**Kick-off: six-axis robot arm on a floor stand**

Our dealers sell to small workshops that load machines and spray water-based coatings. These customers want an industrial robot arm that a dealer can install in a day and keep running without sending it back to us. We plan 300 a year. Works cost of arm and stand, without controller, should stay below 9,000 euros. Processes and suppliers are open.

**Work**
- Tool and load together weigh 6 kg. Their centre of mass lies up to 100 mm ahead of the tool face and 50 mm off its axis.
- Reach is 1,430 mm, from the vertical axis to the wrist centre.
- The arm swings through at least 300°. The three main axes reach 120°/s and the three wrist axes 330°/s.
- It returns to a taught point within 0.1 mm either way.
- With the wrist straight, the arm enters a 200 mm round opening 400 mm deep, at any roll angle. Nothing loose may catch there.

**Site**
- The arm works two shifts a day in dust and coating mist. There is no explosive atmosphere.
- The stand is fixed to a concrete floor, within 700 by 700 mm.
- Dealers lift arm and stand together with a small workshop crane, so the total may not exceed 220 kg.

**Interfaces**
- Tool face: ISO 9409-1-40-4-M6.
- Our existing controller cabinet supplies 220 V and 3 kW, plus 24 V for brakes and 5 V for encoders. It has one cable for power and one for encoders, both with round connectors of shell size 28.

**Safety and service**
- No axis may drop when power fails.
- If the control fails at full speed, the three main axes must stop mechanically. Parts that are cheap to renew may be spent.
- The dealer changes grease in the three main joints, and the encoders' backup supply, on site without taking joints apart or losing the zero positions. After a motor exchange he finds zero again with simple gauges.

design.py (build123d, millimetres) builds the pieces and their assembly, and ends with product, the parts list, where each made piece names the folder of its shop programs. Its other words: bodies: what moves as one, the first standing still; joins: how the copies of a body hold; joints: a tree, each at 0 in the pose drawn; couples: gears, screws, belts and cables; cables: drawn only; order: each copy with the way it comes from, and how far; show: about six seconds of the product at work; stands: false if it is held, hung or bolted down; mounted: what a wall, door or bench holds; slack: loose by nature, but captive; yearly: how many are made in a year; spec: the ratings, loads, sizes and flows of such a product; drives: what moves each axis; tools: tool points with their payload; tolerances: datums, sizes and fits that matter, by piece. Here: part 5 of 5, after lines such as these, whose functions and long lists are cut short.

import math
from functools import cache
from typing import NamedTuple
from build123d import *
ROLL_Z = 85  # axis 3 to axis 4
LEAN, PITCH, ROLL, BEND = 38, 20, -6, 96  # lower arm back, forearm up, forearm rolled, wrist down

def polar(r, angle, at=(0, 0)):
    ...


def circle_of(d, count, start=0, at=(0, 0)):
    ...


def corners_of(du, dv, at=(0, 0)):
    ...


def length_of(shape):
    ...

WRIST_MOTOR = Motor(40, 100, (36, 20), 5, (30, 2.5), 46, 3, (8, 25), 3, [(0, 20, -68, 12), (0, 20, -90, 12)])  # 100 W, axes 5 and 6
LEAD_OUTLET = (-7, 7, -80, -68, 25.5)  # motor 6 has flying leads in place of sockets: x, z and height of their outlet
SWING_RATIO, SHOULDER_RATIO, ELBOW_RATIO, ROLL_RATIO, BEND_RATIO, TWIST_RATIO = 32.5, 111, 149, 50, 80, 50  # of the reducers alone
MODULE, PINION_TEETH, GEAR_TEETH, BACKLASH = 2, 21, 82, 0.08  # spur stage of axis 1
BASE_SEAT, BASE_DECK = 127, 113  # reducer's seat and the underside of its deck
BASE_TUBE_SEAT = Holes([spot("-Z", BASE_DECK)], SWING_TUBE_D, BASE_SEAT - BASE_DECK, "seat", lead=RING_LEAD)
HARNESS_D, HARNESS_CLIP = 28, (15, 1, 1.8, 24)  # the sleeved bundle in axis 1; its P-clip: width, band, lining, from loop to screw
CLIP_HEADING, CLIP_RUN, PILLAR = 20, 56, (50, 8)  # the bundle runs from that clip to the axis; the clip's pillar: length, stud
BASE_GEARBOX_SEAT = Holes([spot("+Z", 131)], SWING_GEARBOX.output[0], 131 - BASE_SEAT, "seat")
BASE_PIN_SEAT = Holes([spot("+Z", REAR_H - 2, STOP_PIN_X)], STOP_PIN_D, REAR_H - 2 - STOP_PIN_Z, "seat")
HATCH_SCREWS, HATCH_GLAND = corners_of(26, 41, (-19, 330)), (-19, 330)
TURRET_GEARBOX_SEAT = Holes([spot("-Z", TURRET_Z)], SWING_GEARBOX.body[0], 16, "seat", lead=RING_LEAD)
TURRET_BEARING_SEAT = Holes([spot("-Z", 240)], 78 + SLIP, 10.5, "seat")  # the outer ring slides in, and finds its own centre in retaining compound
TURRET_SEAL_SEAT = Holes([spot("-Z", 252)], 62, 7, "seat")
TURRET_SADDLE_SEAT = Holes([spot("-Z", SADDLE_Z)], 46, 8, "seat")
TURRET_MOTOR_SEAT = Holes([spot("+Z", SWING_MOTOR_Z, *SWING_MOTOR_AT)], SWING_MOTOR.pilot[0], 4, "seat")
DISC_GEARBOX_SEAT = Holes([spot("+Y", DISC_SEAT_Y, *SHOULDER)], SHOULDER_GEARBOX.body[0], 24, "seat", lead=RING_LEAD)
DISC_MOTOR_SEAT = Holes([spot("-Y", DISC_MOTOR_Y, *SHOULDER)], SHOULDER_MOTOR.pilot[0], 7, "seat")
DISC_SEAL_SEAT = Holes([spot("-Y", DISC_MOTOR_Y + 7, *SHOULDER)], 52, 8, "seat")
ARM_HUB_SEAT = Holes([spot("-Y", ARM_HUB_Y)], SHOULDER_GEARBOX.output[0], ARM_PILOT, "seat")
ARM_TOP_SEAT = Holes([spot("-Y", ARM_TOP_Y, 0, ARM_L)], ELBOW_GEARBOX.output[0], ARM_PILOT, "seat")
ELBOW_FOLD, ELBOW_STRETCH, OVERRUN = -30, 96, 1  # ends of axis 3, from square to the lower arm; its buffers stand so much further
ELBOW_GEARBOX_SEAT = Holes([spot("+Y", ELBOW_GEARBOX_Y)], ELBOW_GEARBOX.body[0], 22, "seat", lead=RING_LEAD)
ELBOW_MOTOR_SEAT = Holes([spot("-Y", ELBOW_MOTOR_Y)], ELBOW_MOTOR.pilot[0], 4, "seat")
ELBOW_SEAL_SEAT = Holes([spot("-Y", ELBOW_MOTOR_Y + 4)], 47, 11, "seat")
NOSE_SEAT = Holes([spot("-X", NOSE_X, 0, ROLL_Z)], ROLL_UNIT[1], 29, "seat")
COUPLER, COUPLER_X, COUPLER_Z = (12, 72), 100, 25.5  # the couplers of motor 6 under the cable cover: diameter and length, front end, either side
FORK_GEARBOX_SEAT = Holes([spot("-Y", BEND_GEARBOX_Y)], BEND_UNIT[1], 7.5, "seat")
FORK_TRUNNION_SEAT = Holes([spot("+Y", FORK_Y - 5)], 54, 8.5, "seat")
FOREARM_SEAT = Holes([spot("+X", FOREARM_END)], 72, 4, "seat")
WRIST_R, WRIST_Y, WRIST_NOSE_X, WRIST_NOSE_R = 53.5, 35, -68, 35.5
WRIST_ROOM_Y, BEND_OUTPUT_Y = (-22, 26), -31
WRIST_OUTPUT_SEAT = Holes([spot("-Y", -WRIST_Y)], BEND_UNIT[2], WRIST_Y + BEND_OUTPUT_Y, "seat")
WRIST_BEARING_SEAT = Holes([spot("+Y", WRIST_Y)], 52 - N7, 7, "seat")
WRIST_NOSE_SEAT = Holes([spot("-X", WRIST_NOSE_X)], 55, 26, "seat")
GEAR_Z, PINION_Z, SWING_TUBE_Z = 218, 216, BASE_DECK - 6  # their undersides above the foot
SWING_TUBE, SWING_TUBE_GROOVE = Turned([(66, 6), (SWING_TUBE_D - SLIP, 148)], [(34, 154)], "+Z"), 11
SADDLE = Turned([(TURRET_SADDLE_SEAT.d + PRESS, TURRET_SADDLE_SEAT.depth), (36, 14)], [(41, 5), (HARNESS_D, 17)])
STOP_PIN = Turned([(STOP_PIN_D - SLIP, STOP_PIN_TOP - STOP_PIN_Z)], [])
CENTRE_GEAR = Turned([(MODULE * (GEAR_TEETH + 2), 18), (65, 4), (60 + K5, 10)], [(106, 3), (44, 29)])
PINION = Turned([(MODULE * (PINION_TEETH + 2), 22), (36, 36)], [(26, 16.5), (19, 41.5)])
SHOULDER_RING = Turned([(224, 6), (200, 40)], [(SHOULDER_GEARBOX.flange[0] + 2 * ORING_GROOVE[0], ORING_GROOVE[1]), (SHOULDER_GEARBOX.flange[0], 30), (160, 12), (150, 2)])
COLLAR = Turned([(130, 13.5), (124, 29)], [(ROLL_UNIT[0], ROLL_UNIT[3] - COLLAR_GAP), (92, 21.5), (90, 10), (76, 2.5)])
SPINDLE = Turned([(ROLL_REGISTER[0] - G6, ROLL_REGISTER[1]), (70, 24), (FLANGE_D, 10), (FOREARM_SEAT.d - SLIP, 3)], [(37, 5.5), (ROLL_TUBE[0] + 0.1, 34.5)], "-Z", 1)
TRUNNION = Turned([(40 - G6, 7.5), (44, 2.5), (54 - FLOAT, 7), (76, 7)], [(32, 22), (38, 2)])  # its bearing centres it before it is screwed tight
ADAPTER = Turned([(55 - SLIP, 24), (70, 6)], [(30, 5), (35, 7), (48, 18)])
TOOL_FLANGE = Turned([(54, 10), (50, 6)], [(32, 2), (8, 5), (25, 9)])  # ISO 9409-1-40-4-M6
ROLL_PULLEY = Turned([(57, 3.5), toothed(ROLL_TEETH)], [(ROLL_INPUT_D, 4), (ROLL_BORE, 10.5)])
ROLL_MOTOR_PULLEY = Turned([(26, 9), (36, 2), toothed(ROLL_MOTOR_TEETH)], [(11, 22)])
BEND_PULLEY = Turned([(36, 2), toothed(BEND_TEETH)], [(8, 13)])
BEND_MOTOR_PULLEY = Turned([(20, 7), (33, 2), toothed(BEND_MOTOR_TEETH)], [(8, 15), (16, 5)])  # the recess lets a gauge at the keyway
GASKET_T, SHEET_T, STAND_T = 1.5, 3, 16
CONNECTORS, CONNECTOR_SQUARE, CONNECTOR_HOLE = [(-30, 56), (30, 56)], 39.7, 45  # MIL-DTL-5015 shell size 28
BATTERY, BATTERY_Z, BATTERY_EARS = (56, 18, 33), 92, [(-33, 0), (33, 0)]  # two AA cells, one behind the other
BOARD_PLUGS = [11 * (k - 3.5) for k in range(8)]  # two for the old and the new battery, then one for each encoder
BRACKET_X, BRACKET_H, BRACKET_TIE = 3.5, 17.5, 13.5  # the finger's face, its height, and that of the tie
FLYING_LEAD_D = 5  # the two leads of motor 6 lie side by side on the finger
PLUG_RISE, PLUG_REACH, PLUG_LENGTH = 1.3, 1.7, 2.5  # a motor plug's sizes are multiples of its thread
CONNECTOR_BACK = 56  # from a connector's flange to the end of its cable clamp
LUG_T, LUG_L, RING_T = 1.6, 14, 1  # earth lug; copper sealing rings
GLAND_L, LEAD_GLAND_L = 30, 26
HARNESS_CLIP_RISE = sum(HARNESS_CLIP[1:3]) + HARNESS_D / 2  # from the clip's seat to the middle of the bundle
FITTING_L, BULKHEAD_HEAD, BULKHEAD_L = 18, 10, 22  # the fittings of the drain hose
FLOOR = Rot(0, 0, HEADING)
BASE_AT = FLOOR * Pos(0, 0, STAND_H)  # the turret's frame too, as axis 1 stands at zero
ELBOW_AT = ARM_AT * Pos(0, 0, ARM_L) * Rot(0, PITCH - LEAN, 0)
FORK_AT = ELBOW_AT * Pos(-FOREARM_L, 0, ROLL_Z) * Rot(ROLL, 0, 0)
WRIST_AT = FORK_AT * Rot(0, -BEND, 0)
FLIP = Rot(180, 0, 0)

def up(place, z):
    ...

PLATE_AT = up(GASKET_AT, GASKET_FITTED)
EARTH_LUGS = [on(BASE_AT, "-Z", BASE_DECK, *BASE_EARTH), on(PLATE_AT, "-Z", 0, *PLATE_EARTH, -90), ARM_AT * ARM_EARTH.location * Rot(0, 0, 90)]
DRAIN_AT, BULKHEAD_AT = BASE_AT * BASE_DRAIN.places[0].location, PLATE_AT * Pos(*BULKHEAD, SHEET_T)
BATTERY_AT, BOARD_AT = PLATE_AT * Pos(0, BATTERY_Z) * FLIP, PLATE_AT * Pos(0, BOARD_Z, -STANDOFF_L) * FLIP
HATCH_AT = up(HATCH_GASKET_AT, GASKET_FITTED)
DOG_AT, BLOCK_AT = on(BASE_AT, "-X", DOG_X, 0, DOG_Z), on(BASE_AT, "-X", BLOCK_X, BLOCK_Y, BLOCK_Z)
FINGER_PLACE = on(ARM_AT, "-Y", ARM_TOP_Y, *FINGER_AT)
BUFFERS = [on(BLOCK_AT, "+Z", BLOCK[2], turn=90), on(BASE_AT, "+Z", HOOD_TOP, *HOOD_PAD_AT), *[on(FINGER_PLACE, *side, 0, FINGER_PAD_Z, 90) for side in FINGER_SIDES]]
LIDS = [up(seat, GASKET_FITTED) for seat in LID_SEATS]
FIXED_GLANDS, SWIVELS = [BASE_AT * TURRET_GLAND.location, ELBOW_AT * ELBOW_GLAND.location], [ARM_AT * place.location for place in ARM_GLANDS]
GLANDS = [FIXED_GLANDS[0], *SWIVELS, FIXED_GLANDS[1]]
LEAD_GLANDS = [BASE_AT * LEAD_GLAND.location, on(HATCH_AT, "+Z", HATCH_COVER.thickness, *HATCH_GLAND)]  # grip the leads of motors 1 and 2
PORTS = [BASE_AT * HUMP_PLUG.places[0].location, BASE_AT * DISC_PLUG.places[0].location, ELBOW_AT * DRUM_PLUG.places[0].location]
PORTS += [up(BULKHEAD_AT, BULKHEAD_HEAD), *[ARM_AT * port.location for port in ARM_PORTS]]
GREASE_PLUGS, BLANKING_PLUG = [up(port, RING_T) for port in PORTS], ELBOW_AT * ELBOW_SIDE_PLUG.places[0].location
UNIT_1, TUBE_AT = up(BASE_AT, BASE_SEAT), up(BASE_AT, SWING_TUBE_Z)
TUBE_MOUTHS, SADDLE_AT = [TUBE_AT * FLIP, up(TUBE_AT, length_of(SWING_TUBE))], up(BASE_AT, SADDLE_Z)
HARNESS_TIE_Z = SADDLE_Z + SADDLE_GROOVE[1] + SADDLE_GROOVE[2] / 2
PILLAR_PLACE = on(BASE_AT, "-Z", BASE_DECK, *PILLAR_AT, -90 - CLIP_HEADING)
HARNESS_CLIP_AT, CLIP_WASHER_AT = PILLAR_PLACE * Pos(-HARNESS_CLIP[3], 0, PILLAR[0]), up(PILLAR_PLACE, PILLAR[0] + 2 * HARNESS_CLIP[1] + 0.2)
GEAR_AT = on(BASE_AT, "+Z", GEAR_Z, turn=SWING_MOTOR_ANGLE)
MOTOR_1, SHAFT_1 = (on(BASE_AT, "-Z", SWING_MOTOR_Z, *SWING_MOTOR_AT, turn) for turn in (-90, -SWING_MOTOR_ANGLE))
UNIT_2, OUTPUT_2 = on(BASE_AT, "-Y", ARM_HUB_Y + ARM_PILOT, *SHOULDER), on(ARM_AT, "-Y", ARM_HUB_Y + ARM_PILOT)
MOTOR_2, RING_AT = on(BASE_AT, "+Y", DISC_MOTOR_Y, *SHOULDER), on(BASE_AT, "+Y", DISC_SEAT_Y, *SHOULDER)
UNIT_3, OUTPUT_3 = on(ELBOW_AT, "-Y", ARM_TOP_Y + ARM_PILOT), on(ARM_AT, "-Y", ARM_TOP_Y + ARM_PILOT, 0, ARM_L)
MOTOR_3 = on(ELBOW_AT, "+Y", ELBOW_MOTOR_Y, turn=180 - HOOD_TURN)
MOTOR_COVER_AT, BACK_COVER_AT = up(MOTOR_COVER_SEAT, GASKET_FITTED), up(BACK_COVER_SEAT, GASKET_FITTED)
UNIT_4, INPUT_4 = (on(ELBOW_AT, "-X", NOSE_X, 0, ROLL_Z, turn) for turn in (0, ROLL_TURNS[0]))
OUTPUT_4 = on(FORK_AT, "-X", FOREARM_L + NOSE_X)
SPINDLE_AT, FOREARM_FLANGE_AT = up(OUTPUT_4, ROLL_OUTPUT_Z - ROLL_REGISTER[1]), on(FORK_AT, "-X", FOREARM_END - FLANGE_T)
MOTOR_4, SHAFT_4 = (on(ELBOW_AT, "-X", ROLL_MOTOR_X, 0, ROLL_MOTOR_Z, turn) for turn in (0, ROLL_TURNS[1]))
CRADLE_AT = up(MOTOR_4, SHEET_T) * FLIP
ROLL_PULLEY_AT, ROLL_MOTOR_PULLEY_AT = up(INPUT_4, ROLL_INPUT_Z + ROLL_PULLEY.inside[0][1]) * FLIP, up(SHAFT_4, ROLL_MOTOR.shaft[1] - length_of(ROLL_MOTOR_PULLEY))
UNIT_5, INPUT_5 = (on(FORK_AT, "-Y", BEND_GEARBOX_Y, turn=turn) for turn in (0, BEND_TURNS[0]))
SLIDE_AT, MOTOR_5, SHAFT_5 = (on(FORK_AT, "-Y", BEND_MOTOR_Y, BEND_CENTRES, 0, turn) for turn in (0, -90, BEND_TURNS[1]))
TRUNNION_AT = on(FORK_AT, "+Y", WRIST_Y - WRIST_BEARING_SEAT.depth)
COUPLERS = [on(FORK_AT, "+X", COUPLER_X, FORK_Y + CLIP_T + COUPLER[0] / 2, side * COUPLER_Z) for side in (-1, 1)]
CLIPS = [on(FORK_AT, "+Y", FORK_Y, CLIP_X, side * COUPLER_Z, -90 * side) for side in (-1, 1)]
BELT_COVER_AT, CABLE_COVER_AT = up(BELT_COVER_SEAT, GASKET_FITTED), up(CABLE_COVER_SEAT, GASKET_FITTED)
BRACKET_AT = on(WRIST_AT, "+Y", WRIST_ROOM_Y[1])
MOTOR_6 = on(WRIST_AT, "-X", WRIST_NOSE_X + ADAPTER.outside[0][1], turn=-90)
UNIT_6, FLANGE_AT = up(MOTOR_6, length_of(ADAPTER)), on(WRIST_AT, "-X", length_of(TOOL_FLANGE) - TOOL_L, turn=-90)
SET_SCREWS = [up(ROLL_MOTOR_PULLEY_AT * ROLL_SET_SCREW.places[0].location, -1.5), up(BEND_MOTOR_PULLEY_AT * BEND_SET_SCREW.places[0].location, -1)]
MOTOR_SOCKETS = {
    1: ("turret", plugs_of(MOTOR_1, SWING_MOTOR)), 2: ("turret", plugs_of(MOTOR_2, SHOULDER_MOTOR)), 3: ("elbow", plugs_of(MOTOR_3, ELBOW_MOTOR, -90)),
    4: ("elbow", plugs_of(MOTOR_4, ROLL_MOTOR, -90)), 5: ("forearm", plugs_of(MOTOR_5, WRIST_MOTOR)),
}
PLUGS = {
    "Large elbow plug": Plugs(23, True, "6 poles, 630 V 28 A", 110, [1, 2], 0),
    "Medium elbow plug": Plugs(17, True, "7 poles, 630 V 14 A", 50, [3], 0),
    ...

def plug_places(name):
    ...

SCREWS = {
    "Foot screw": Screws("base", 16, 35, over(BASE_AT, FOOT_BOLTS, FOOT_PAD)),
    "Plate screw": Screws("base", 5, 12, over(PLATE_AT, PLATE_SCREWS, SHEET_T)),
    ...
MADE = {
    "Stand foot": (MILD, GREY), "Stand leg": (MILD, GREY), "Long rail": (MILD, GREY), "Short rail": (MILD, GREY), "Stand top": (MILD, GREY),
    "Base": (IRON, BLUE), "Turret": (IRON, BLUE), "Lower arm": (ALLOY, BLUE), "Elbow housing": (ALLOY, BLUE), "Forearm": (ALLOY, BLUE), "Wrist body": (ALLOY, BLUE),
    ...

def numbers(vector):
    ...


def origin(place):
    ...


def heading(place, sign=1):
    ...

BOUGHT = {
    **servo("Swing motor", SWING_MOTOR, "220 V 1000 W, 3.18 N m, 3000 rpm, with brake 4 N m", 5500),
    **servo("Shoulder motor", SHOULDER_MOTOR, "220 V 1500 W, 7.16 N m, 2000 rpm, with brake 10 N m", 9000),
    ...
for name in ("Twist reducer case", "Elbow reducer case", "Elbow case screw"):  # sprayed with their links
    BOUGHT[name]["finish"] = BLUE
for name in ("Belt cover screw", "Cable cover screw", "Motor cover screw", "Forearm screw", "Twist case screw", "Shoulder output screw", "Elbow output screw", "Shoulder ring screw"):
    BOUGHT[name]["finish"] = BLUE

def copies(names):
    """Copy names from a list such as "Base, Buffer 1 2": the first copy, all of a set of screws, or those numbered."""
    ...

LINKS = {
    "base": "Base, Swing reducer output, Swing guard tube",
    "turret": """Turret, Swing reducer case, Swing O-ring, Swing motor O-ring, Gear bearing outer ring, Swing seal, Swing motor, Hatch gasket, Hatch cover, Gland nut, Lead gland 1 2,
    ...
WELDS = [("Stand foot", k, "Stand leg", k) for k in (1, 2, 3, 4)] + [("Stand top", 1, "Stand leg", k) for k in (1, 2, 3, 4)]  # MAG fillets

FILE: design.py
WELDS += [(rail, k, "Stand leg", leg) for rail, k, legs in (("Long rail", 1, (1, 2)), ("Long rail", 2, (3, 4)), ("Short rail", 1, (1, 4)), ("Short rail", 2, (2, 3))) for leg in legs]
PRESSED = [  # the seals' rubber jackets are 0.3 over their bores, but are drawn as fitted
    "Dowel, Stand top", "Diamond pin, Stand top", "Swing seal, Turret", "Shoulder input seal, Turret", "Shoulder output seal, Shoulder ring",
    "Elbow input seal, Elbow housing", "Spindle seal, Collar", "Trunnion liner, Trunnion", "Guard tube liner, Roll guard tube",
    "Twist input seal, Motor adapter", "Swing tube liner 1, Swing guard tube", "Swing tube liner 2, Swing guard tube", "Harness saddle, Turret",
    "Gear bearing inner ring, Centre gear", "Wrist bearing outer ring, Wrist body",  # the other ring of each bearing slides
    "Shoulder dowel, Lower arm", "Elbow dowel, Lower arm", "Spindle dowel, Spindle", "Flange dowel, Tool flange",  # on the bench; their heads slide into the reducers
]


SEATS = {
    "Base": [BASE_GEARBOX_SEAT, BASE_TUBE_SEAT, BASE_PIN_SEAT],
    "Turret": [TURRET_GEARBOX_SEAT, TURRET_BEARING_SEAT, TURRET_SEAL_SEAT, TURRET_SADDLE_SEAT, TURRET_MOTOR_SEAT, DISC_GEARBOX_SEAT, DISC_MOTOR_SEAT, DISC_SEAL_SEAT],
    "Lower arm": [ARM_HUB_SEAT, ARM_TOP_SEAT],
    "Elbow housing": [ELBOW_GEARBOX_SEAT, ELBOW_MOTOR_SEAT, ELBOW_SEAL_SEAT, NOSE_SEAT],
    "Forearm": [FOREARM_SEAT, FORK_GEARBOX_SEAT, FORK_TRUNNION_SEAT],
    "Wrist body": [WRIST_OUTPUT_SEAT, WRIST_BEARING_SEAT, WRIST_NOSE_SEAT],
}
FITS = {  # of turned pieces: the number of a step and its tolerance, in capitals for a bore
    "Swing guard tube": (SWING_TUBE, (1, "h8")),
    "Centre gear": (CENTRE_GEAR, (2, "js5"), (0, "H7")),
    "Pinion": (PINION, (1, "H7")),
    "Shoulder ring": (SHOULDER_RING, (1, "H8"), (2, "H8")),
    "Collar": (COLLAR, (0, "H8"), (2, "H8")),
    "Spindle": (SPINDLE, (0, "js6"), (1, "h8"), (3, "h7")),
    "Harness saddle": (SADDLE, (0, "js7")),
    "Stop pin": (STOP_PIN, (0, "h8")),
    "Trunnion": (TRUNNION, (0, "js6")),
    "Motor adapter": (ADAPTER, (0, "h7"), (0, "H7"), (1, "H8"), (2, "H7")),
    "Tool flange": (TOOL_FLANGE, (1, "h8"), (0, "H7"), (2, "H7")),
    "Roll pulley": (ROLL_PULLEY, (0, "H7")), "Roll motor pulley": (ROLL_MOTOR_PULLEY, (0, "H7")),
    "Bend pulley": (BEND_PULLEY, (0, "H7")), "Bend motor pulley": (BEND_MOTOR_PULLEY, (0, "H7")),
}


def seats(patterns, position):
    """The drawing's tolerances for a link's seats; those of the bearings are drawn at the middle of their bands."""
    features = [{"at": numbers(seat.places[0].offset(-seat.depth / 2).origin), "d": seat.d, "size": "JS7" if seat.d % 1 else "H7", "position": position, "ra": 1.6} for seat in patterns]
    return {"general": "ISO 2768-mK", "features": features}


def fits(shape, *wanted):
    """The drawing's tolerances for a turned piece."""
    features = []
    for k, size in wanted:
        steps = shape.inside if size.isupper() else shape.outside
        middle = sum(length for _, length in steps[:k]) + steps[k][1] / 2
        features.append({"at": [0, 0, middle], "d": steps[k][0], "size": size, "ra": 1.6 if size.isupper() else 0.8})
    return {"general": "ISO 2768-mK", "features": features}


def hinge(name, link, moves, place, *limits):
    return {"name": name, "type": "hinge", "on": link, "moves": moves, "at": origin(place), "axis": heading(place)} | ({"range": list(limits)} if limits else {})


def drive(joint, rated, peak, speed):
    motor = f"{joint.capitalize()} motor"
    return {"joint": joint, "by": copies(f"{motor}, {motor} shaft"), "rated": rated, "peak": peak, "speed": speed, "brake": True}


def reducer(follows, joint, ratio, parts):
    return {"follows": follows, "drive": joint, "ratio": ratio, "between": copies(parts), "unit": True}


# ---------------------------------------------------------------- order of assembly
def put(names, place=None, travel=60, sign=1):
    """A step; what is put comes from the side that the place's z looks to."""
    return {"put": copies(names)} | ({"from": heading(place, sign), "travel": travel} if place else {})


def tighten(name, travel=0):
    return put(name, SCREWS[name].places[0], travel or SCREWS[name].length + 40)


def tie(name):
    return put(name) | {"in_place": "tied"}


def group(name, *steps):
    return {"group": name, "steps": list(steps)}


def plug_in(name, places, first, travel=25):
    return [put(f"{name} {first + k}", place, travel) for k, place in enumerate(places)]


def mate(*names):
    return [step for name in names for step in plug_in(name, plug_places(name), 1)]


def clip_in(k, coupler):
    return [group(f"coupler {k}", put(coupler), put(f"Lead clip {k}", COUPLERS[k - 1], 40)), put(f"@coupler {k}", CLIPS[k - 1])]


def fit_buffer(k, screw):
    place = BUFFERS[k - 1]
    return [group(f"buffer {k}", put(f"Buffer plate {k}"), put(f"Buffer {k}", place)), put(f"@buffer {k}", place), tighten(screw)]


# The harness is crimped, sleeved and tested on the bench, and drawn in by way of hatch and hand holes; the large plugs get their shells afterwards.
# It is clipped in the base before that goes on the stand, and tied to the saddle through the hatch with axis 1 at zero.
# The seal of reducer 2 goes over the output on a fitting cone. Each belt is plucked to its note while its motor is drawn back, and the screws are then set.
ORDER = [
    put("Stand foot 1 2 3 4"), put("Stand leg 1 2 3 4", FLOOR), put("Long rail 1 2", FLOOR), put("Short rail 1 2", FLOOR), put("Stand top", FLOOR),
    put("Floor anchor 1 2 3 4", FLOOR), put("Dowel, Diamond pin", FLOOR),
    group("centre gear", put("Centre gear"), put("Gear bearing outer ring, Gear bearing inner ring", FLOOR)),
    group("swing reducer", put("Swing reducer case, Swing reducer output, Swing input sleeve"), put("Swing O-ring", FLOOR), put("Swing face O-ring", FLOOR, 60, -1),
          put("@centre gear", FLOOR), tighten("Centre gear screw")),
    group("guard tube", put("Swing guard tube"), put("Guard tube O-ring", FLOOR, 170), *plug_in("Swing tube liner", TUBE_MOUTHS, 1)),
    group("swing axis", put("Turret"), put("Harness saddle", FLOOR, 120, -1), put("Swing seal", FLOOR, 100, -1),
          put("@swing reducer", FLOOR, 100, -1), tighten("Swing case screw"), put("Base", FLOOR, 100, -1), tighten("Swing output screw", 150),
          put("@guard tube", FLOOR, 280, -1), tighten("Guard tube screw", 130), put("Drain fitting", DRAIN_AT, 130),
          put("Earth lug 1", EARTH_LUGS[0], 130), put("Lock washer 1", EARTH_LUGS[0], 130), tighten("Base earth screw", 130),
          put("Clip pillar", PILLAR_PLACE, 130), put("Harness clip, Harness clip lining", PILLAR_PLACE, 80), put("Clip washer", PILLAR_PLACE, 80), tighten("Harness clip screw", 80)),
    put("@swing axis", FLOOR), tighten("Foot screw"), tie("Harness tie"), put("Stop pin", FLOOR),
    group("swing drive", put("Swing motor, Swing motor shaft"), put("Pinion", SHAFT_1), put("Pinion washer", SHAFT_1), tighten("Pinion screw")),
    put("Swing motor O-ring", FLOOR), put("@swing drive", FLOOR, 90), tighten("Swing motor screw", 170),
    put("Dog dowel", DOG_AT), put("Stop dog", DOG_AT), tighten("Dog screw"), put("Dog cap", DOG_AT), *fit_buffer(2, "Rear buffer screw"),
    group("shoulder reducer", put("Shoulder reducer case, Shoulder reducer output"), put("Shoulder O-ring", UNIT_2), put("Shoulder face O-ring", RING_AT)),
    put("@shoulder reducer", RING_AT, 90), tighten("Shoulder case screw"),
    group("sealed ring", put("Shoulder ring"), put("Shoulder output seal", UNIT_2), put("Shoulder ring O-ring", UNIT_2)),
    put("@sealed ring", RING_AT), tighten("Shoulder ring screw"), put("Stop block", BLOCK_AT), tighten("Block screw"), *fit_buffer(1, "Front buffer screw"),
    put("Shoulder input seal", UNIT_2),
    group("shoulder drive", put("Shoulder motor, Shoulder motor shaft"), put("Shoulder input gear", MOTOR_2), put("Screw sealing ring 1", MOTOR_2), tighten("Shoulder input screw")),
    put("@shoulder drive", UNIT_2, 110), tighten("Shoulder motor screw", 180),
    group("pinned arm", put("Lower arm"), put("Shoulder dowel, Elbow dowel", UNIT_2)),
    put("@pinned arm", RING_AT), put("Shoulder washer 1 2 3 4 5 6 7 8", RING_AT, 120), tighten("Shoulder output screw", 120),
    put("Stop finger", FINGER_PLACE), tighten("Finger screw"), *fit_buffer(3, "Finger buffer screw"), *fit_buffer(4, "Stretch buffer screw"),
    group("elbow reducer", put("Elbow reducer case, Elbow reducer output"), put("Elbow O-ring", UNIT_3), put("Elbow face O-ring", MOTOR_3)),
    group("elbow drive", put("Elbow motor, Elbow motor shaft"), put("Elbow input gear", MOTOR_3), put("Screw sealing ring 2", MOTOR_3), tighten("Elbow input screw")),
    group("roll reducer", put("Roll reducer case, Roll reducer output, Roll reducer input"), put("Roll pulley", ROLL_PULLEY_AT), tighten("Roll pulley screw")),

    group("roll drive", put("Roll motor, Roll motor shaft"), put("Motor cradle", MOTOR_4, 110), tighten("Roll motor screw", 110), put("Lock nut 2 3 4 5", MOTOR_4),
          put("Roll motor pulley", SHAFT_4), put("Roll set screw", SET_SCREWS[0]), *mate("Small elbow plug", "Small encoder plug")),
    group("sealed collar", put("Collar"), put("Spindle seal", UNIT_4, 60, -1)),
    group("lined spindle", put("Spindle"), put("Spindle dowel", SPINDLE_AT, 60, -1), put("Forearm dowel", SPINDLE_AT),
          put("Roll guard tube", SPINDLE_AT, 60, -1), put("Guard tube liner", SPINDLE_AT, 60, -1)),
    group("elbow unit", put("Elbow housing"), put("@elbow reducer", MOTOR_3, 90), tighten("Elbow case screw"), put("Elbow input seal", UNIT_3, 80),
          put("@elbow drive", UNIT_3, 170), tighten("Elbow motor screw", 170), put("@roll reducer", UNIT_4, 70), put("@sealed collar", UNIT_4), tighten("Roll case screw"),
          {"put": copies("Roll belt"), "path": [heading(CRADLE_AT, 15), heading(LIDS[1], 170)]}, put("@roll drive", CRADLE_AT, 120), put("Washer 1 2 3 4", CRADLE_AT), tighten("Cradle screw"),
          put("@lined spindle", UNIT_4, 120), tighten("Spindle screw")),
    put("@elbow unit", UNIT_3, 100), put("Elbow washer 1 2 3 4 5 6", MOTOR_3), tighten("Elbow output screw"),
    group("bend drive", put("Bend motor, Bend motor shaft"), put("Slide plate", SLIDE_AT), tighten("Bend motor screw", 110),
          put("Bend motor pulley", SHAFT_5), put("Bend set screw", SET_SCREWS[1])),
    group("sealed adapter", put("Motor adapter"), put("Twist input seal", MOTOR_6), put("Twist O-ring", MOTOR_6)),
    group("twist drive", put("Twist motor, Twist motor shaft"), put("@sealed adapter", MOTOR_6), tighten("Twist motor screw", 110),
          put("Twist wave generator", MOTOR_6), put("Twist sealing ring", MOTOR_6), tighten("Twist input screw")),
    group("wrist", put("Wrist body"), put("Wrist bearing outer ring, Wrist bearing inner ring", TRUNNION_AT)),
    group("lined trunnion", put("Trunnion"), put("Trunnion liner", TRUNNION_AT)),
    group("pinned flange", put("Tool flange"), put("Flange dowel", UNIT_6, 60, -1)),
    group("hand", put("Forearm"), put("@wrist", FORK_AT, 150), put("Bend reducer case, Bend reducer output, Bend wave generator", UNIT_5), tighten("Bend case screw"),
          tighten("Bend output screw", 100), put("@twist drive", MOTOR_6, 140), put("Twist reducer case, Twist reducer output", UNIT_6), tighten("Twist case screw"),
          put("Lead bracket", BRACKET_AT), tighten("Bracket screw"), tie("Lead tie"), put("@lined trunnion", TRUNNION_AT), tighten("Trunnion screw"),
          put("@pinned flange", UNIT_6), tighten("Tool flange screw"),
          put("@bend drive", SLIDE_AT, 130), put("Washer 5 6 7 8", SLIDE_AT), put("Bend belt", UNIT_5), put("Bend pulley", UNIT_5), tighten("Bend pulley screw"), tighten("Slide screw"),
          *[{"put": copies(name), "path": [heading(place, 12), heading(TRUNNION_AT, 80)]} for name, place in zip(("Straight plug", "Straight encoder plug 2"), MOTOR_SOCKETS[5][1])]),
    put("@hand", OUTPUT_4),
    *[{"put": copies(f"Forearm screw {k + 1}"), "path": [heading(place, 40), numbers(place.position - FOREARM_FLANGE_AT.position)]} for k, place in enumerate(SCREWS["Forearm screw"].places)],
    *plug_in("Conduit gland", FIXED_GLANDS, 1), *[put(f"Swivel gland {k}, Swivel sleeve {k}", place, 25) for k, place in enumerate(SWIVELS, 1)],
    put("Lead gland", LEAD_GLANDS[0]), put("Blanking plug", BLANKING_PLUG),
    group("hatch", put("Hatch cover"), put("Lead gland 2", HATCH_AT), put("Gland nut", HATCH_AT, 60, -1)), put("Hatch gasket", HATCH_AT), put("@hatch", HATCH_AT), tighten("Hatch screw"),
    *mate("Large elbow plug", "Large encoder plug", "Medium elbow plug"), put("Straight encoder plug 1", plug_places("Straight encoder plug")[0], 25),
    *clip_in(1, "Power coupler"), *clip_in(2, "Encoder coupler"), tighten("Clip screw"),
    put("Earth lug 3", LIDS[0]), put("Lock washer 2", LIDS[0]), tighten("Arm earth screw"),
    *plug_in("Lid gasket", LIDS, 1), *plug_in("Hand hole lid", LIDS, 1), tighten("Arm lid screw"), tighten("Belt lid screw"),
    group("connector panel", put("Connector plate"), put("Drain bulkhead", PLATE_AT), put("Bulkhead nut", BOARD_AT),
          put("Power connector, Encoder connector", PLATE_AT), tighten("Connector screw"), put("Battery", BATTERY_AT), tighten("Battery screw"),
          tighten("Plate earth screw"), put("Earth lug 2", BOARD_AT, 70), put("Lock nut 1", BOARD_AT, 70), put("Standoff 1 2 3 4", BOARD_AT), tighten("Standoff screw"), put("Battery board", BOARD_AT), tighten("Board screw")),
    put("Plate gasket", PLATE_AT), put("@connector panel", PLATE_AT), tighten("Plate screw"),
    *plug_in("Plug sealing ring", PORTS, 1), *plug_in("Grease plug", GREASE_PLUGS, 1),
    put("Motor cover gasket", MOTOR_COVER_AT, 130), put("Elbow motor cover", MOTOR_COVER_AT, 130), tighten("Motor cover screw", 130),
    put("Rear cover gasket", BACK_COVER_AT), put("Elbow rear cover", BACK_COVER_AT), tighten("Rear cover screw"),
    put("Belt cover gasket", BELT_COVER_AT), put("Belt cover", BELT_COVER_AT), tighten("Belt cover screw"),
    put("Cable cover gasket", CABLE_COVER_AT), put("Cable cover", CABLE_COVER_AT), tighten("Cable cover screw"),
]


# ---------------------------------------------------------------- harness
class Lead(NamedTuple):
    """A motor's power or encoder cable, of a kind made to be twisted; where it lies in the bundle, and where it turns once it has left it."""

    d: float
    place: tuple
    turns: tuple
    finish: str = "black rubber"

    @property
    def radius(self):
        return 3 * self.d + 2


def at(body, frame, point, direction):
    """A point on a cable's way, given in a link's frame."""
    place = frame * Plane(point, z_dir=direction).location
    return [body, origin(place), heading(place)]


def into(axis, k):
    """The end of a cable in the power or the encoder plug of that axis."""
    (body, places), kind = MOTOR_SOCKETS[axis], next(kind for kind in PLUGS.values() if axis in kind.axes and kind.socket == k)
    if kind.elbow:
        return at(body, places[k], (PLUG_REACH * kind.thread, 0, PLUG_RISE * kind.thread), (-1, 0, 0))
    return at(body, places[k], (0, 0, PLUG_LENGTH * kind.thread), (0, 0, -1))


def bent(start, end, radius, first, last, *corners, frame=BASE_AT):
    """A way in straight runs and bends of that radius. It turns so far from its start and from its end, and at the corners between."""
    (body, p, leaving), (_, q, arriving) = start, end
    points = [Vector(p), Vector(p) + Vector(leaving) * first, *[(frame * Pos(corner)).position for corner in corners], Vector(q) - Vector(arriving) * last, Vector(q)]
    points = [a for a, b in zip(points, points[1:] + points[:1]) if (b - a).length > 0.1]
    runs, way = [(b - a).normalized() for a, b in zip(points, points[1:])], [start]
    for corner, before, after in zip(points[1:], runs, runs[1:]):
        angle, inward = before.get_angle(after), (after - before * before.dot(after)).normalized()
        centre, count = corner + (inward - before * math.tan(math.radians(angle / 2))) * radius, math.ceil(angle / 31)
        for ahead, aside in (polar(1, angle * k / count) for k in range(count + 1)):
            way.append([body, numbers(centre + (before * aside - inward * ahead) * radius), numbers(before * ahead + inward * aside)])
    return [*way, end]


def laid(bundle, start):
    """The way of a lead in a bundle, from where it lies beside the bundle's first point."""
    way, place, before = [], Vector(start[1]) - Vector(bundle[0][1]), Vector(bundle[0][2])
    for body, point, direction in bundle:
        after = Vector(direction)
        place -= (before + after) * (place.dot(after) / (1 + before.dot(after)))
        way.append([body, numbers(Vector(point) + place), direction])
        before = after
    return way


def laid_back(bundle, end):
    return laid(bundle[::-1], end)[::-1]


def in_clamp(k, y=0, z=0):
    """Out of the cable clamp of the power or the encoder connector."""
    return at("base", PLATE_AT, (CONNECTORS[k][0] + y, CONNECTORS[k][1] + z, SHEET_T - CONNECTOR_BACK), (0, 0, -1))


def on_saddle(x=0, y=0):
    return at("turret", BASE_AT, (x, y, HARNESS_TIE_Z + 2), (0, 0, 1))


def swing_sleeve():
    """From the clip in the base to the tie on the turret's saddle. The bundle twists between the two, clear of the guard tube."""
    clip, mouth = at("base", HARNESS_CLIP_AT, (0, -10, HARNESS_CLIP_RISE), (0, 1, 0)), at("base", TUBE_AT, (0, 0, 0), (0, 0, 1))
    return [*bent(clip, mouth, 45, CLIP_RUN + 10, SWING_TUBE_Z - BASE_DECK + PILLAR[0] + HARNESS_CLIP_RISE), on_saddle()]


@cache
def swing_bundle():
    """Ahead of the clip lies a loop that lets the connector plate be drawn out 120."""
    fork, beside = at("base", BASE_AT, (88, -52, 38), (-1, -1, -0.2)), at("base", HARNESS_CLIP_AT, (62, -10, HARNESS_CLIP_RISE + 18), (0, -1, 0))
    clip, *sleeve = swing_sleeve()
    return [*bent(fork, beside, 36, 92, 92)[:-1], *bent(beside, clip, 31, 32, 32), *sleeve]


def from_connector(k, end):
    """From the power or the encoder connector up through axis 1, to just before that point on the saddle."""
    way = laid_back(swing_bundle(), end)
    clamp = laid([swing_bundle()[0], in_clamp(k % 2)], way[0])[1]
    return [clamp, *way[:-1]]


def in_gland(body, k, a, b, inward):
    """Through a conduit gland."""
    way = -1 if inward else 1
    return [at(body, GLANDS[k], (a, way * b, z), (0, 0, way)) for z in (0, GLAND_L)[::way]]


def shoulder_loop(a=0, b=0):
    conduit = [in_gland("turret", 0, 0, 0, False)[1], at("turret", BASE_AT, (-67, 172, 257), (-1, 0.3, -0.4)), at("turret", BASE_AT, (-186, 213, 326), (-0.2, 0.2, 1))]
    return [*laid(conduit, in_gland("turret", 0, a, b, False)[1]), in_gland("lower arm", 1, a, b, True)[0]]


def elbow_loop(a=0, b=0):
    conduit = [in_gland("lower arm", 2, 0, 0, False)[1], at("elbow", ELBOW_AT, (-7, 224, 99), (-0.1, -0.45, 1))]
    return [*laid(conduit, in_gland("lower arm", 2, a, b, False)[1]), in_gland("elbow", 3, a, b, True)[0]]


def along_arm(a=0, b=0):
    start, end = in_gland("lower arm", 1, 0, 0, True)[1], in_gland("lower arm", 2, 0, 0, False)[0]
    return laid(bent(start, end, 45, 30, 34), in_gland("lower arm", 1, a, b, True)[1])


def to_arm(k, a, b):
    """From the base through the first conduit."""
    bundle = bent(on_saddle(-4), in_gland("turret", 0, 0, 0, False)[0], 27, 19, 7)
    rise = laid_back(bundle, in_gland("turret", 0, a, b, False)[0])
    return [*from_connector(k, rise[0]), *rise, *shoulder_loop(a, b)]


def to_elbow(k, end):
    """On through the lower arm and the second conduit, to that point in the elbow housing."""
    lead = ARM_LEADS[k]
    a, b = lead.place
    inside = bent(in_gland("elbow", 3, a, b, True)[1], end, lead.radius, *lead.turns, frame=ELBOW_AT)
    return [*to_arm(k, a, b), *along_arm(a, b), *elbow_loop(a, b), *inside]


def to_elbow_motor(k):
    return to_elbow(k, into(3, k))


def to_roll_motor(k):
    return to_elbow(2 + k, into(4, k))


def to_fork(k):
    """Through the guard tube of axis 4 and the forearm."""
    y, z = corners_of(3, 3)[2 - k]
    return [*to_elbow(4 + k, at("elbow", ELBOW_AT, (-56, y, ROLL_Z + z), (-1, 0, 0))), at("forearm", FORK_AT, (240, y, z), (-1, 0, 0))]


def to_bend_motor(k):
    return [*to_fork(k), into(5, k)]


def to_coupler(k):
    return [*to_fork(2 + k), at("forearm", COUPLERS[k], (0, 0, COUPLER[1]), (0, 0, -1))]


def twist_lead(k):
    """From motor 6 to the tie on the bracket; then one loose turn under the cover, which winds up as axis 5 swings back."""
    d = FLYING_LEAD_D
    x, y, z, level, radius = BRACKET_X + d / 2, (WRIST_MOTOR.frame + d) / 2, d / 2 - d * k, 57 + 5.5 * k, 3 * d + 1
    outlet_x, tie_y = WRIST_NOSE_X + ADAPTER.outside[0][1] - LEAD_OUTLET[3], WRIST_ROOM_Y[1] + BRACKET_TIE
    outlet, tied = at("wrist", WRIST_AT, (outlet_x, y, z), (-1, 0, 0)), at("wrist", WRIST_AT, (x, tie_y, z), (0, 1, 0))
    curled = at("wrist", WRIST_AT, (x - 39.5, level, z), (0, 0, -1))
    turn = [((42, -25), (1, 0.6)), ((58, 4), (0, 1)), ((42, 32), (-1, 0.7)), ((5, 39), (-1, 0)), ((-25, 26), (-1, -1)), ((-35, 0), (0, -1)),
            ((-25, -28), (1, -1)), ((4, -39.5), (1, 0)), ((52, -31), (1, 0.2 + 0.4 * k)), *[((74, 4), (0.3, 1))] * k]
    return [*bent(outlet, tied, radius, outlet_x - x, tie_y - y)[:-1], *bent(tied, curled, radius, level - tie_y, 39.5),
            *[at("forearm", FORK_AT, (u, level, v), (du, 0, dv)) for (u, v), (du, dv) in turn], at("forearm", COUPLERS[k], (0, 0, 0), (0, 0, 1))]


def to_lead_gland(j, k):
    """From the base through one of the two holes of a lead gland."""
    lead = TURRET_LEADS[2 * j + k]
    start, (insert, outside) = on_saddle(*lead.place), [at("turret", LEAD_GLANDS[j], ((7.5 * k - 3) * (1 - 2 * j), 0, z), (0, 0, 1)) for z in (14, LEAD_GLAND_L)]
    return [*from_connector(k, start), *bent(start, insert, lead.radius, *lead.turns), outside]


def to_swing_motor(k):
    return [*to_lead_gland(0, k), at("turret", BASE_AT, (140, 32, 345 + 25 * k), (1, 0, 1)), into(1, k)]


def to_shoulder_motor(k):
    x, z = HATCH_GLAND
    return [*to_lead_gland(1, k), at("turret", BASE_AT, (x - 18, -150 - 25 * k, z + 18 * k - 8), (-0.6, -1, 0)), into(2, k)]


def battery_wire(side):
    """From one pole of the battery to its pin of the board's first socket."""
    return bent(at("base", BATTERY_AT, (side - 22, 0, BATTERY[2]), (0, 0, 1)), at("base", BOARD_AT, (BOARD_PLUGS[0] + side, 0, 9), (0, 0, -1)), 8, 10, 22)


def battery_lead(k):
    """From the board to the pins of one encoder in the encoder connector's bundle."""
    (y, z), x = CONNECTORS[1], BOARD_PLUGS[k + 2]
    return [at("base", BOARD_AT, (x, 0, 9), (0, 0, 1)), at("base", BOARD_AT, (x * 0.8, 30, 62), (0, 1, 0)), at("base", PLATE_AT, (y - 10 + 4 * k, z + 13, SHEET_T - CONNECTOR_BACK), (0, 0, 1))]


def earth_wire(k):
    """From the earth pins of the power connector to the lug on the deck, by a loop as long as the harness's, or to that on the connector plate."""
    turns = (12, 30, 7, (76, -70, 86), (66, 70, 92), (100, 44, 96), (92, 0, 100)) if k == 0 else (10, 14, 20, (140, -2, 72))
    return bent(in_clamp(0, 14 * (2 * k - 1), 8), at("base", EARTH_LUGS[k], (LUG_L, 0, 2.1), (-1, 0, 0)), *turns)


def arm_earth_wire():
    """With the bundle into the lower arm, and back to the lug behind its hand hole."""
    a, b = polar(9.5, 121)
    *way, last = along_arm(a, b)[:4]
    return [*to_arm(0, a, b), *way, *bent(last, at("lower arm", EARTH_LUGS[2], (LUG_L, 0, 2.1), (-1, 0, 0)), 12, 250, 20)]


def drain_hose():
    """It too lies in a loop, for the connector plate."""
    return bent(at("base", DRAIN_AT, (0, 0, FITTING_L), (0, 0, 1)), at("base", BULKHEAD_AT, (0, 0, -BULKHEAD_L), (0, 0, 1)), 27, 30, 45, (38, 85, 68), (96, 55, 72))


TURRET_LEADS = [  # motors 1 and 2
    Lead(8, (7.5, 5.5), (6, 38)), Lead(5, (-1.5, 10.5), (6, 30)), Lead(8, (7.5, -5.5), (12, 28), "#c9c9c4 plastic"), Lead(5, (-1.5, -10.5), (9, 22), "#c9c9c4 plastic"),
]
ARM_TURNS = [  # motors 3 to 6
    (10, 17, (-34, 9, 111), (-66, -47, 59), (-65, -71, 53)), (5, 22, (-9, 37, 131), (-59, -50, 54), (-59, -75, 57)),
    (7, 21, (-14, 36, 133), (-21, 6, 123)), (17, 19, (-19, 37, 132), (-22, 27, 128)),
    (8, 15, (-30, 49, 143)), (5, 20, (-28, 51, 139)), (5, 24, (-18, 47, 131)), (7, 13, (-14, 38, 129)),
]
ARM_LEADS = [Lead(5 if k else 7, place, ARM_TURNS[k]) for k, place in enumerate([(0, 0), *circle_of(14, 7, -8)])]
ROUTES = [route(k) for route in (to_swing_motor, to_shoulder_motor, to_elbow_motor, to_roll_motor, to_bend_motor, to_coupler) for k in (0, 1)]

product = {
    "name": "Six-axis industrial robot arm",
    "yearly": 300,
    "pieces": {name: {"folder": name.lower().replace(" ", "_"), "material": material, "finish": finish} for name, (material, finish) in MADE.items()} | BOUGHT,
    "bodies": {body: copies(",".join([names, *(name for name, s in SCREWS.items() if s.body == body)])) for body, names in LINKS.items()},
    "joins": [[f"{a}-{j}", f"{b}-{k}", "weld"] for a, j, b, k in WELDS] + [[*copies(pair), "press"] for pair in PRESSED]
    + [[*copies(pair), "glue"] for pair in ("Dog cap, Stop dog", "Roll guard tube, Spindle", "Gear bearing outer ring, Turret", "Stop pin, Base")]
    + [[*copies(pair), "tie"] for pair in ("Harness tie, Harness saddle", "Lead tie, Lead bracket")]
    + [[*copies(pair), "clamp"] for pair in ("Lead clip 1, Power coupler", "Lead clip 2, Encoder coupler")]
    + [[f"Buffer-{k}", f"Buffer plate-{k}", "glue"] for k in (1, 2, 3, 4)],
    "joints": [
        hinge("swing", "base", "turret", UNIT_1, -170, 170),
        hinge("shoulder", "turret", "lower arm", RING_AT, -95 - LEAN, 85 - LEAN),
        hinge("elbow", "lower arm", "elbow", UNIT_3 * FLIP, LEAN - PITCH + ELBOW_FOLD, LEAN - PITCH + ELBOW_STRETCH),
        hinge("roll", "elbow", "forearm", UNIT_4 * FLIP, -210 - ROLL, 210 - ROLL),
        hinge("bend", "forearm", "wrist", UNIT_5, -130 - BEND, 130 - BEND),
        hinge("twist", "wrist", "flange", UNIT_6, -2700, 2700),
        hinge("swing input", "turret", "swing input", GEAR_AT),
        hinge("swing rotor", "turret", "swing rotor", SHAFT_1 * FLIP),
        hinge("shoulder rotor", "turret", "shoulder rotor", MOTOR_2),
        hinge("elbow rotor", "elbow", "elbow rotor", MOTOR_3),
        hinge("roll input", "elbow", "roll input", INPUT_4 * FLIP),
        hinge("roll rotor", "elbow", "roll rotor", SHAFT_4 * FLIP),
        hinge("bend input", "forearm", "bend input", INPUT_5),
        hinge("bend rotor", "forearm", "bend rotor", SHAFT_5),
        hinge("twist rotor", "wrist", "twist rotor", MOTOR_6),
        *[hinge(name, "lower arm", name, place) | {"slack": True} for name, place in zip(("shoulder swivel", "elbow swivel"), SWIVELS)],
    ],
    "couples": [
        reducer("swing input", "swing", -SWING_RATIO, "Swing input sleeve, Swing reducer output"),
        {"follows": "swing rotor", "drive": "swing input", "ratio": -GEAR_TEETH / PINION_TEETH, "between": copies("Pinion, Centre gear")},
        reducer("shoulder rotor", "shoulder", SHOULDER_RATIO, "Shoulder input gear, Shoulder reducer output"),
        reducer("elbow rotor", "elbow", -ELBOW_RATIO, "Elbow input gear, Elbow reducer output"),
        reducer("roll input", "roll", -ROLL_RATIO, "Roll reducer input, Roll reducer output"),
        {"follows": "roll rotor", "drive": "roll input", "between": copies("Roll motor pulley, Roll pulley"), "belt": "Roll belt-1"},
        reducer("bend input", "bend", -BEND_RATIO, "Bend wave generator, Bend reducer output"),
        {"follows": "bend rotor", "drive": "bend input", "between": copies("Bend motor pulley, Bend pulley"), "belt": "Bend belt-1"},
        reducer("twist rotor", "twist", -TWIST_RATIO, "Twist wave generator, Twist reducer output"),
    ],
    # Rated: the motor's torque through the gearing, at 80% on axes 1 to 3 and 70% on the others, or the reducer's rating if that is less.
    # At full speed the motors run at 2960, 2960, 4220, 6000, 5560 and 4580 rpm; they are good for 5000, 3000, 5000 and, the small ones, 6000.
    # Stops stand about a degree past both ends of axes 1 to 3, and what gives is renewed after a blow at full speed: the buffers of axes 2 and 3,
    # or the stop pin and the dog's cap on axis 1. That pin takes 145 J by bending 11 mm at 14 kN.
    "drives": [drive("swing", 320, 800, 140), drive("shoulder", 630, 1500, 160), drive("elbow", 285, 700, 170), drive("roll", 35, 74, 450), drive("bend", 20, 43, 375), drive("twist", 7, 18, 550)],
    "tools": [{"on": "Tool flange-1", "at": origin(up(FLANGE_AT, length_of(TOOL_FLANGE))), "payload_kg": 6}],
    # Rails, all from the controller's cabinet, which is left out:
    #   220 V three-phase from six servo drives, fused and limited there, on the power connector (13 A a pin; each phase of motors 1 and 2 takes two).
    #   Protective earth, on six pins of the power connector: to the lugs on base, connector plate and lower arm, and to every motor's frame.
    #   24 V, 3 A from the brake supply, one relay output for each brake, on the power connector.
    #   5 V, 1 A from the drives for the encoders, on the encoder connector.
    #   3.6 V, 0.6 mA from the battery through the battery board, to the six encoders while the mains are off.
    #   The battery is changed with the mains off: the new one goes on the board's second socket before the old one comes off.
    # Each motor has a power cable (three phases, earth, brake pair) and an encoder cable (supply, serial pair, battery pair), of thin-walled ETFE cores:
    #   drive 1, swing motor, 6 A rated, 18 A peak, 1.5 mm2      drive 2, shoulder motor, 8 A rated, 24 A peak, 1.5 mm2
    #   drive 3, elbow motor, 4.4 A rated, 13 A peak, 0.75 mm2   drive 4, roll motor, 1.6 A rated, 4.8 A peak, 0.34 mm2
    #   drives 5 and 6, bend and twist motors, 1.1 A rated, 3.3 A peak, 0.34 mm2
    # The power plugs bear these peaks: 28 A on motors 1 and 2, 14 A on motor 3, 8 A on motors 4 and 5, 7 A on motor 6.
    # The stop buttons on cabinet and pendant open both contactors ahead of the drives and drop the 24 V, so that all brakes close.
    "cables": [{"d": lead.d, "finish": lead.finish, "through": route} for lead, route in zip(TURRET_LEADS + ARM_LEADS, ROUTES)]
    + [{"d": 34, "finish": "black plastic", "through": loop} for loop in (shoulder_loop(), elbow_loop())]  # corrugated robot conduits of soft polyurethane, drawn smooth
    + [{"d": HARNESS_D, "finish": "black plastic", "through": swing_sleeve()}]  # braided sleeve
    + [{"d": 22, "finish": "black plastic", "through": along_arm()}]  # braided sleeve, held by the strain reliefs at both ends
    + [{"d": 5, "finish": "black rubber", "through": twist_lead(k)} for k in (0, 1)]
    + [{"d": 8, "finish": "white plastic", "through": drain_hose()}]
    + [{"d": 2.4, "finish": "green plastic", "through": way} for way in (earth_wire(0), earth_wire(1), arm_earth_wire())]
    + [{"d": 2, "finish": "red plastic", "through": battery_lead(k)} for k in range(6)]
    + [{"d": 1.4, "finish": f"{colour} plastic", "through": battery_wire(side)} for colour, side in (("red", -1), ("black", 1))],
    "order": ORDER,
    "show": [
        {"move": {"swing": -85, "shoulder": -45, "elbow": 22, "roll": 6, "bend": -12, "twist": 0}, "seconds": 1.3},
        {"move": {"swing": -85, "shoulder": -88, "elbow": 38, "roll": 6, "bend": -36, "twist": 90}, "seconds": 0.9},
        {"move": {"swing": 0, "shoulder": -45, "elbow": 35, "roll": 96, "bend": -60, "twist": 0}, "seconds": 1.1},
        {"move": {"swing": 90, "shoulder": -80, "elbow": 30, "roll": 6, "bend": -36, "twist": -180}, "seconds": 1.3},
        {"move": {"swing": 0, "shoulder": 0, "elbow": 0, "roll": 0, "bend": 0, "twist": 0}, "seconds": 1.4},
    ],
    "tolerances": {name: seats(patterns, 0.1 if name == "Lower arm" else 0.05) for name, patterns in SEATS.items()} | {name: fits(*wanted) for name, wanted in FITS.items()},
    "stands": False,
    "mounted": copies("Stand foot 1 2 3 4, Floor anchor 1 2 3 4"),
    "spec": {"grams": 143000 + 48000, "volts": 220, "watts": 3000, "mates": [["Tool flange-1", "PCD 40"]]},
}
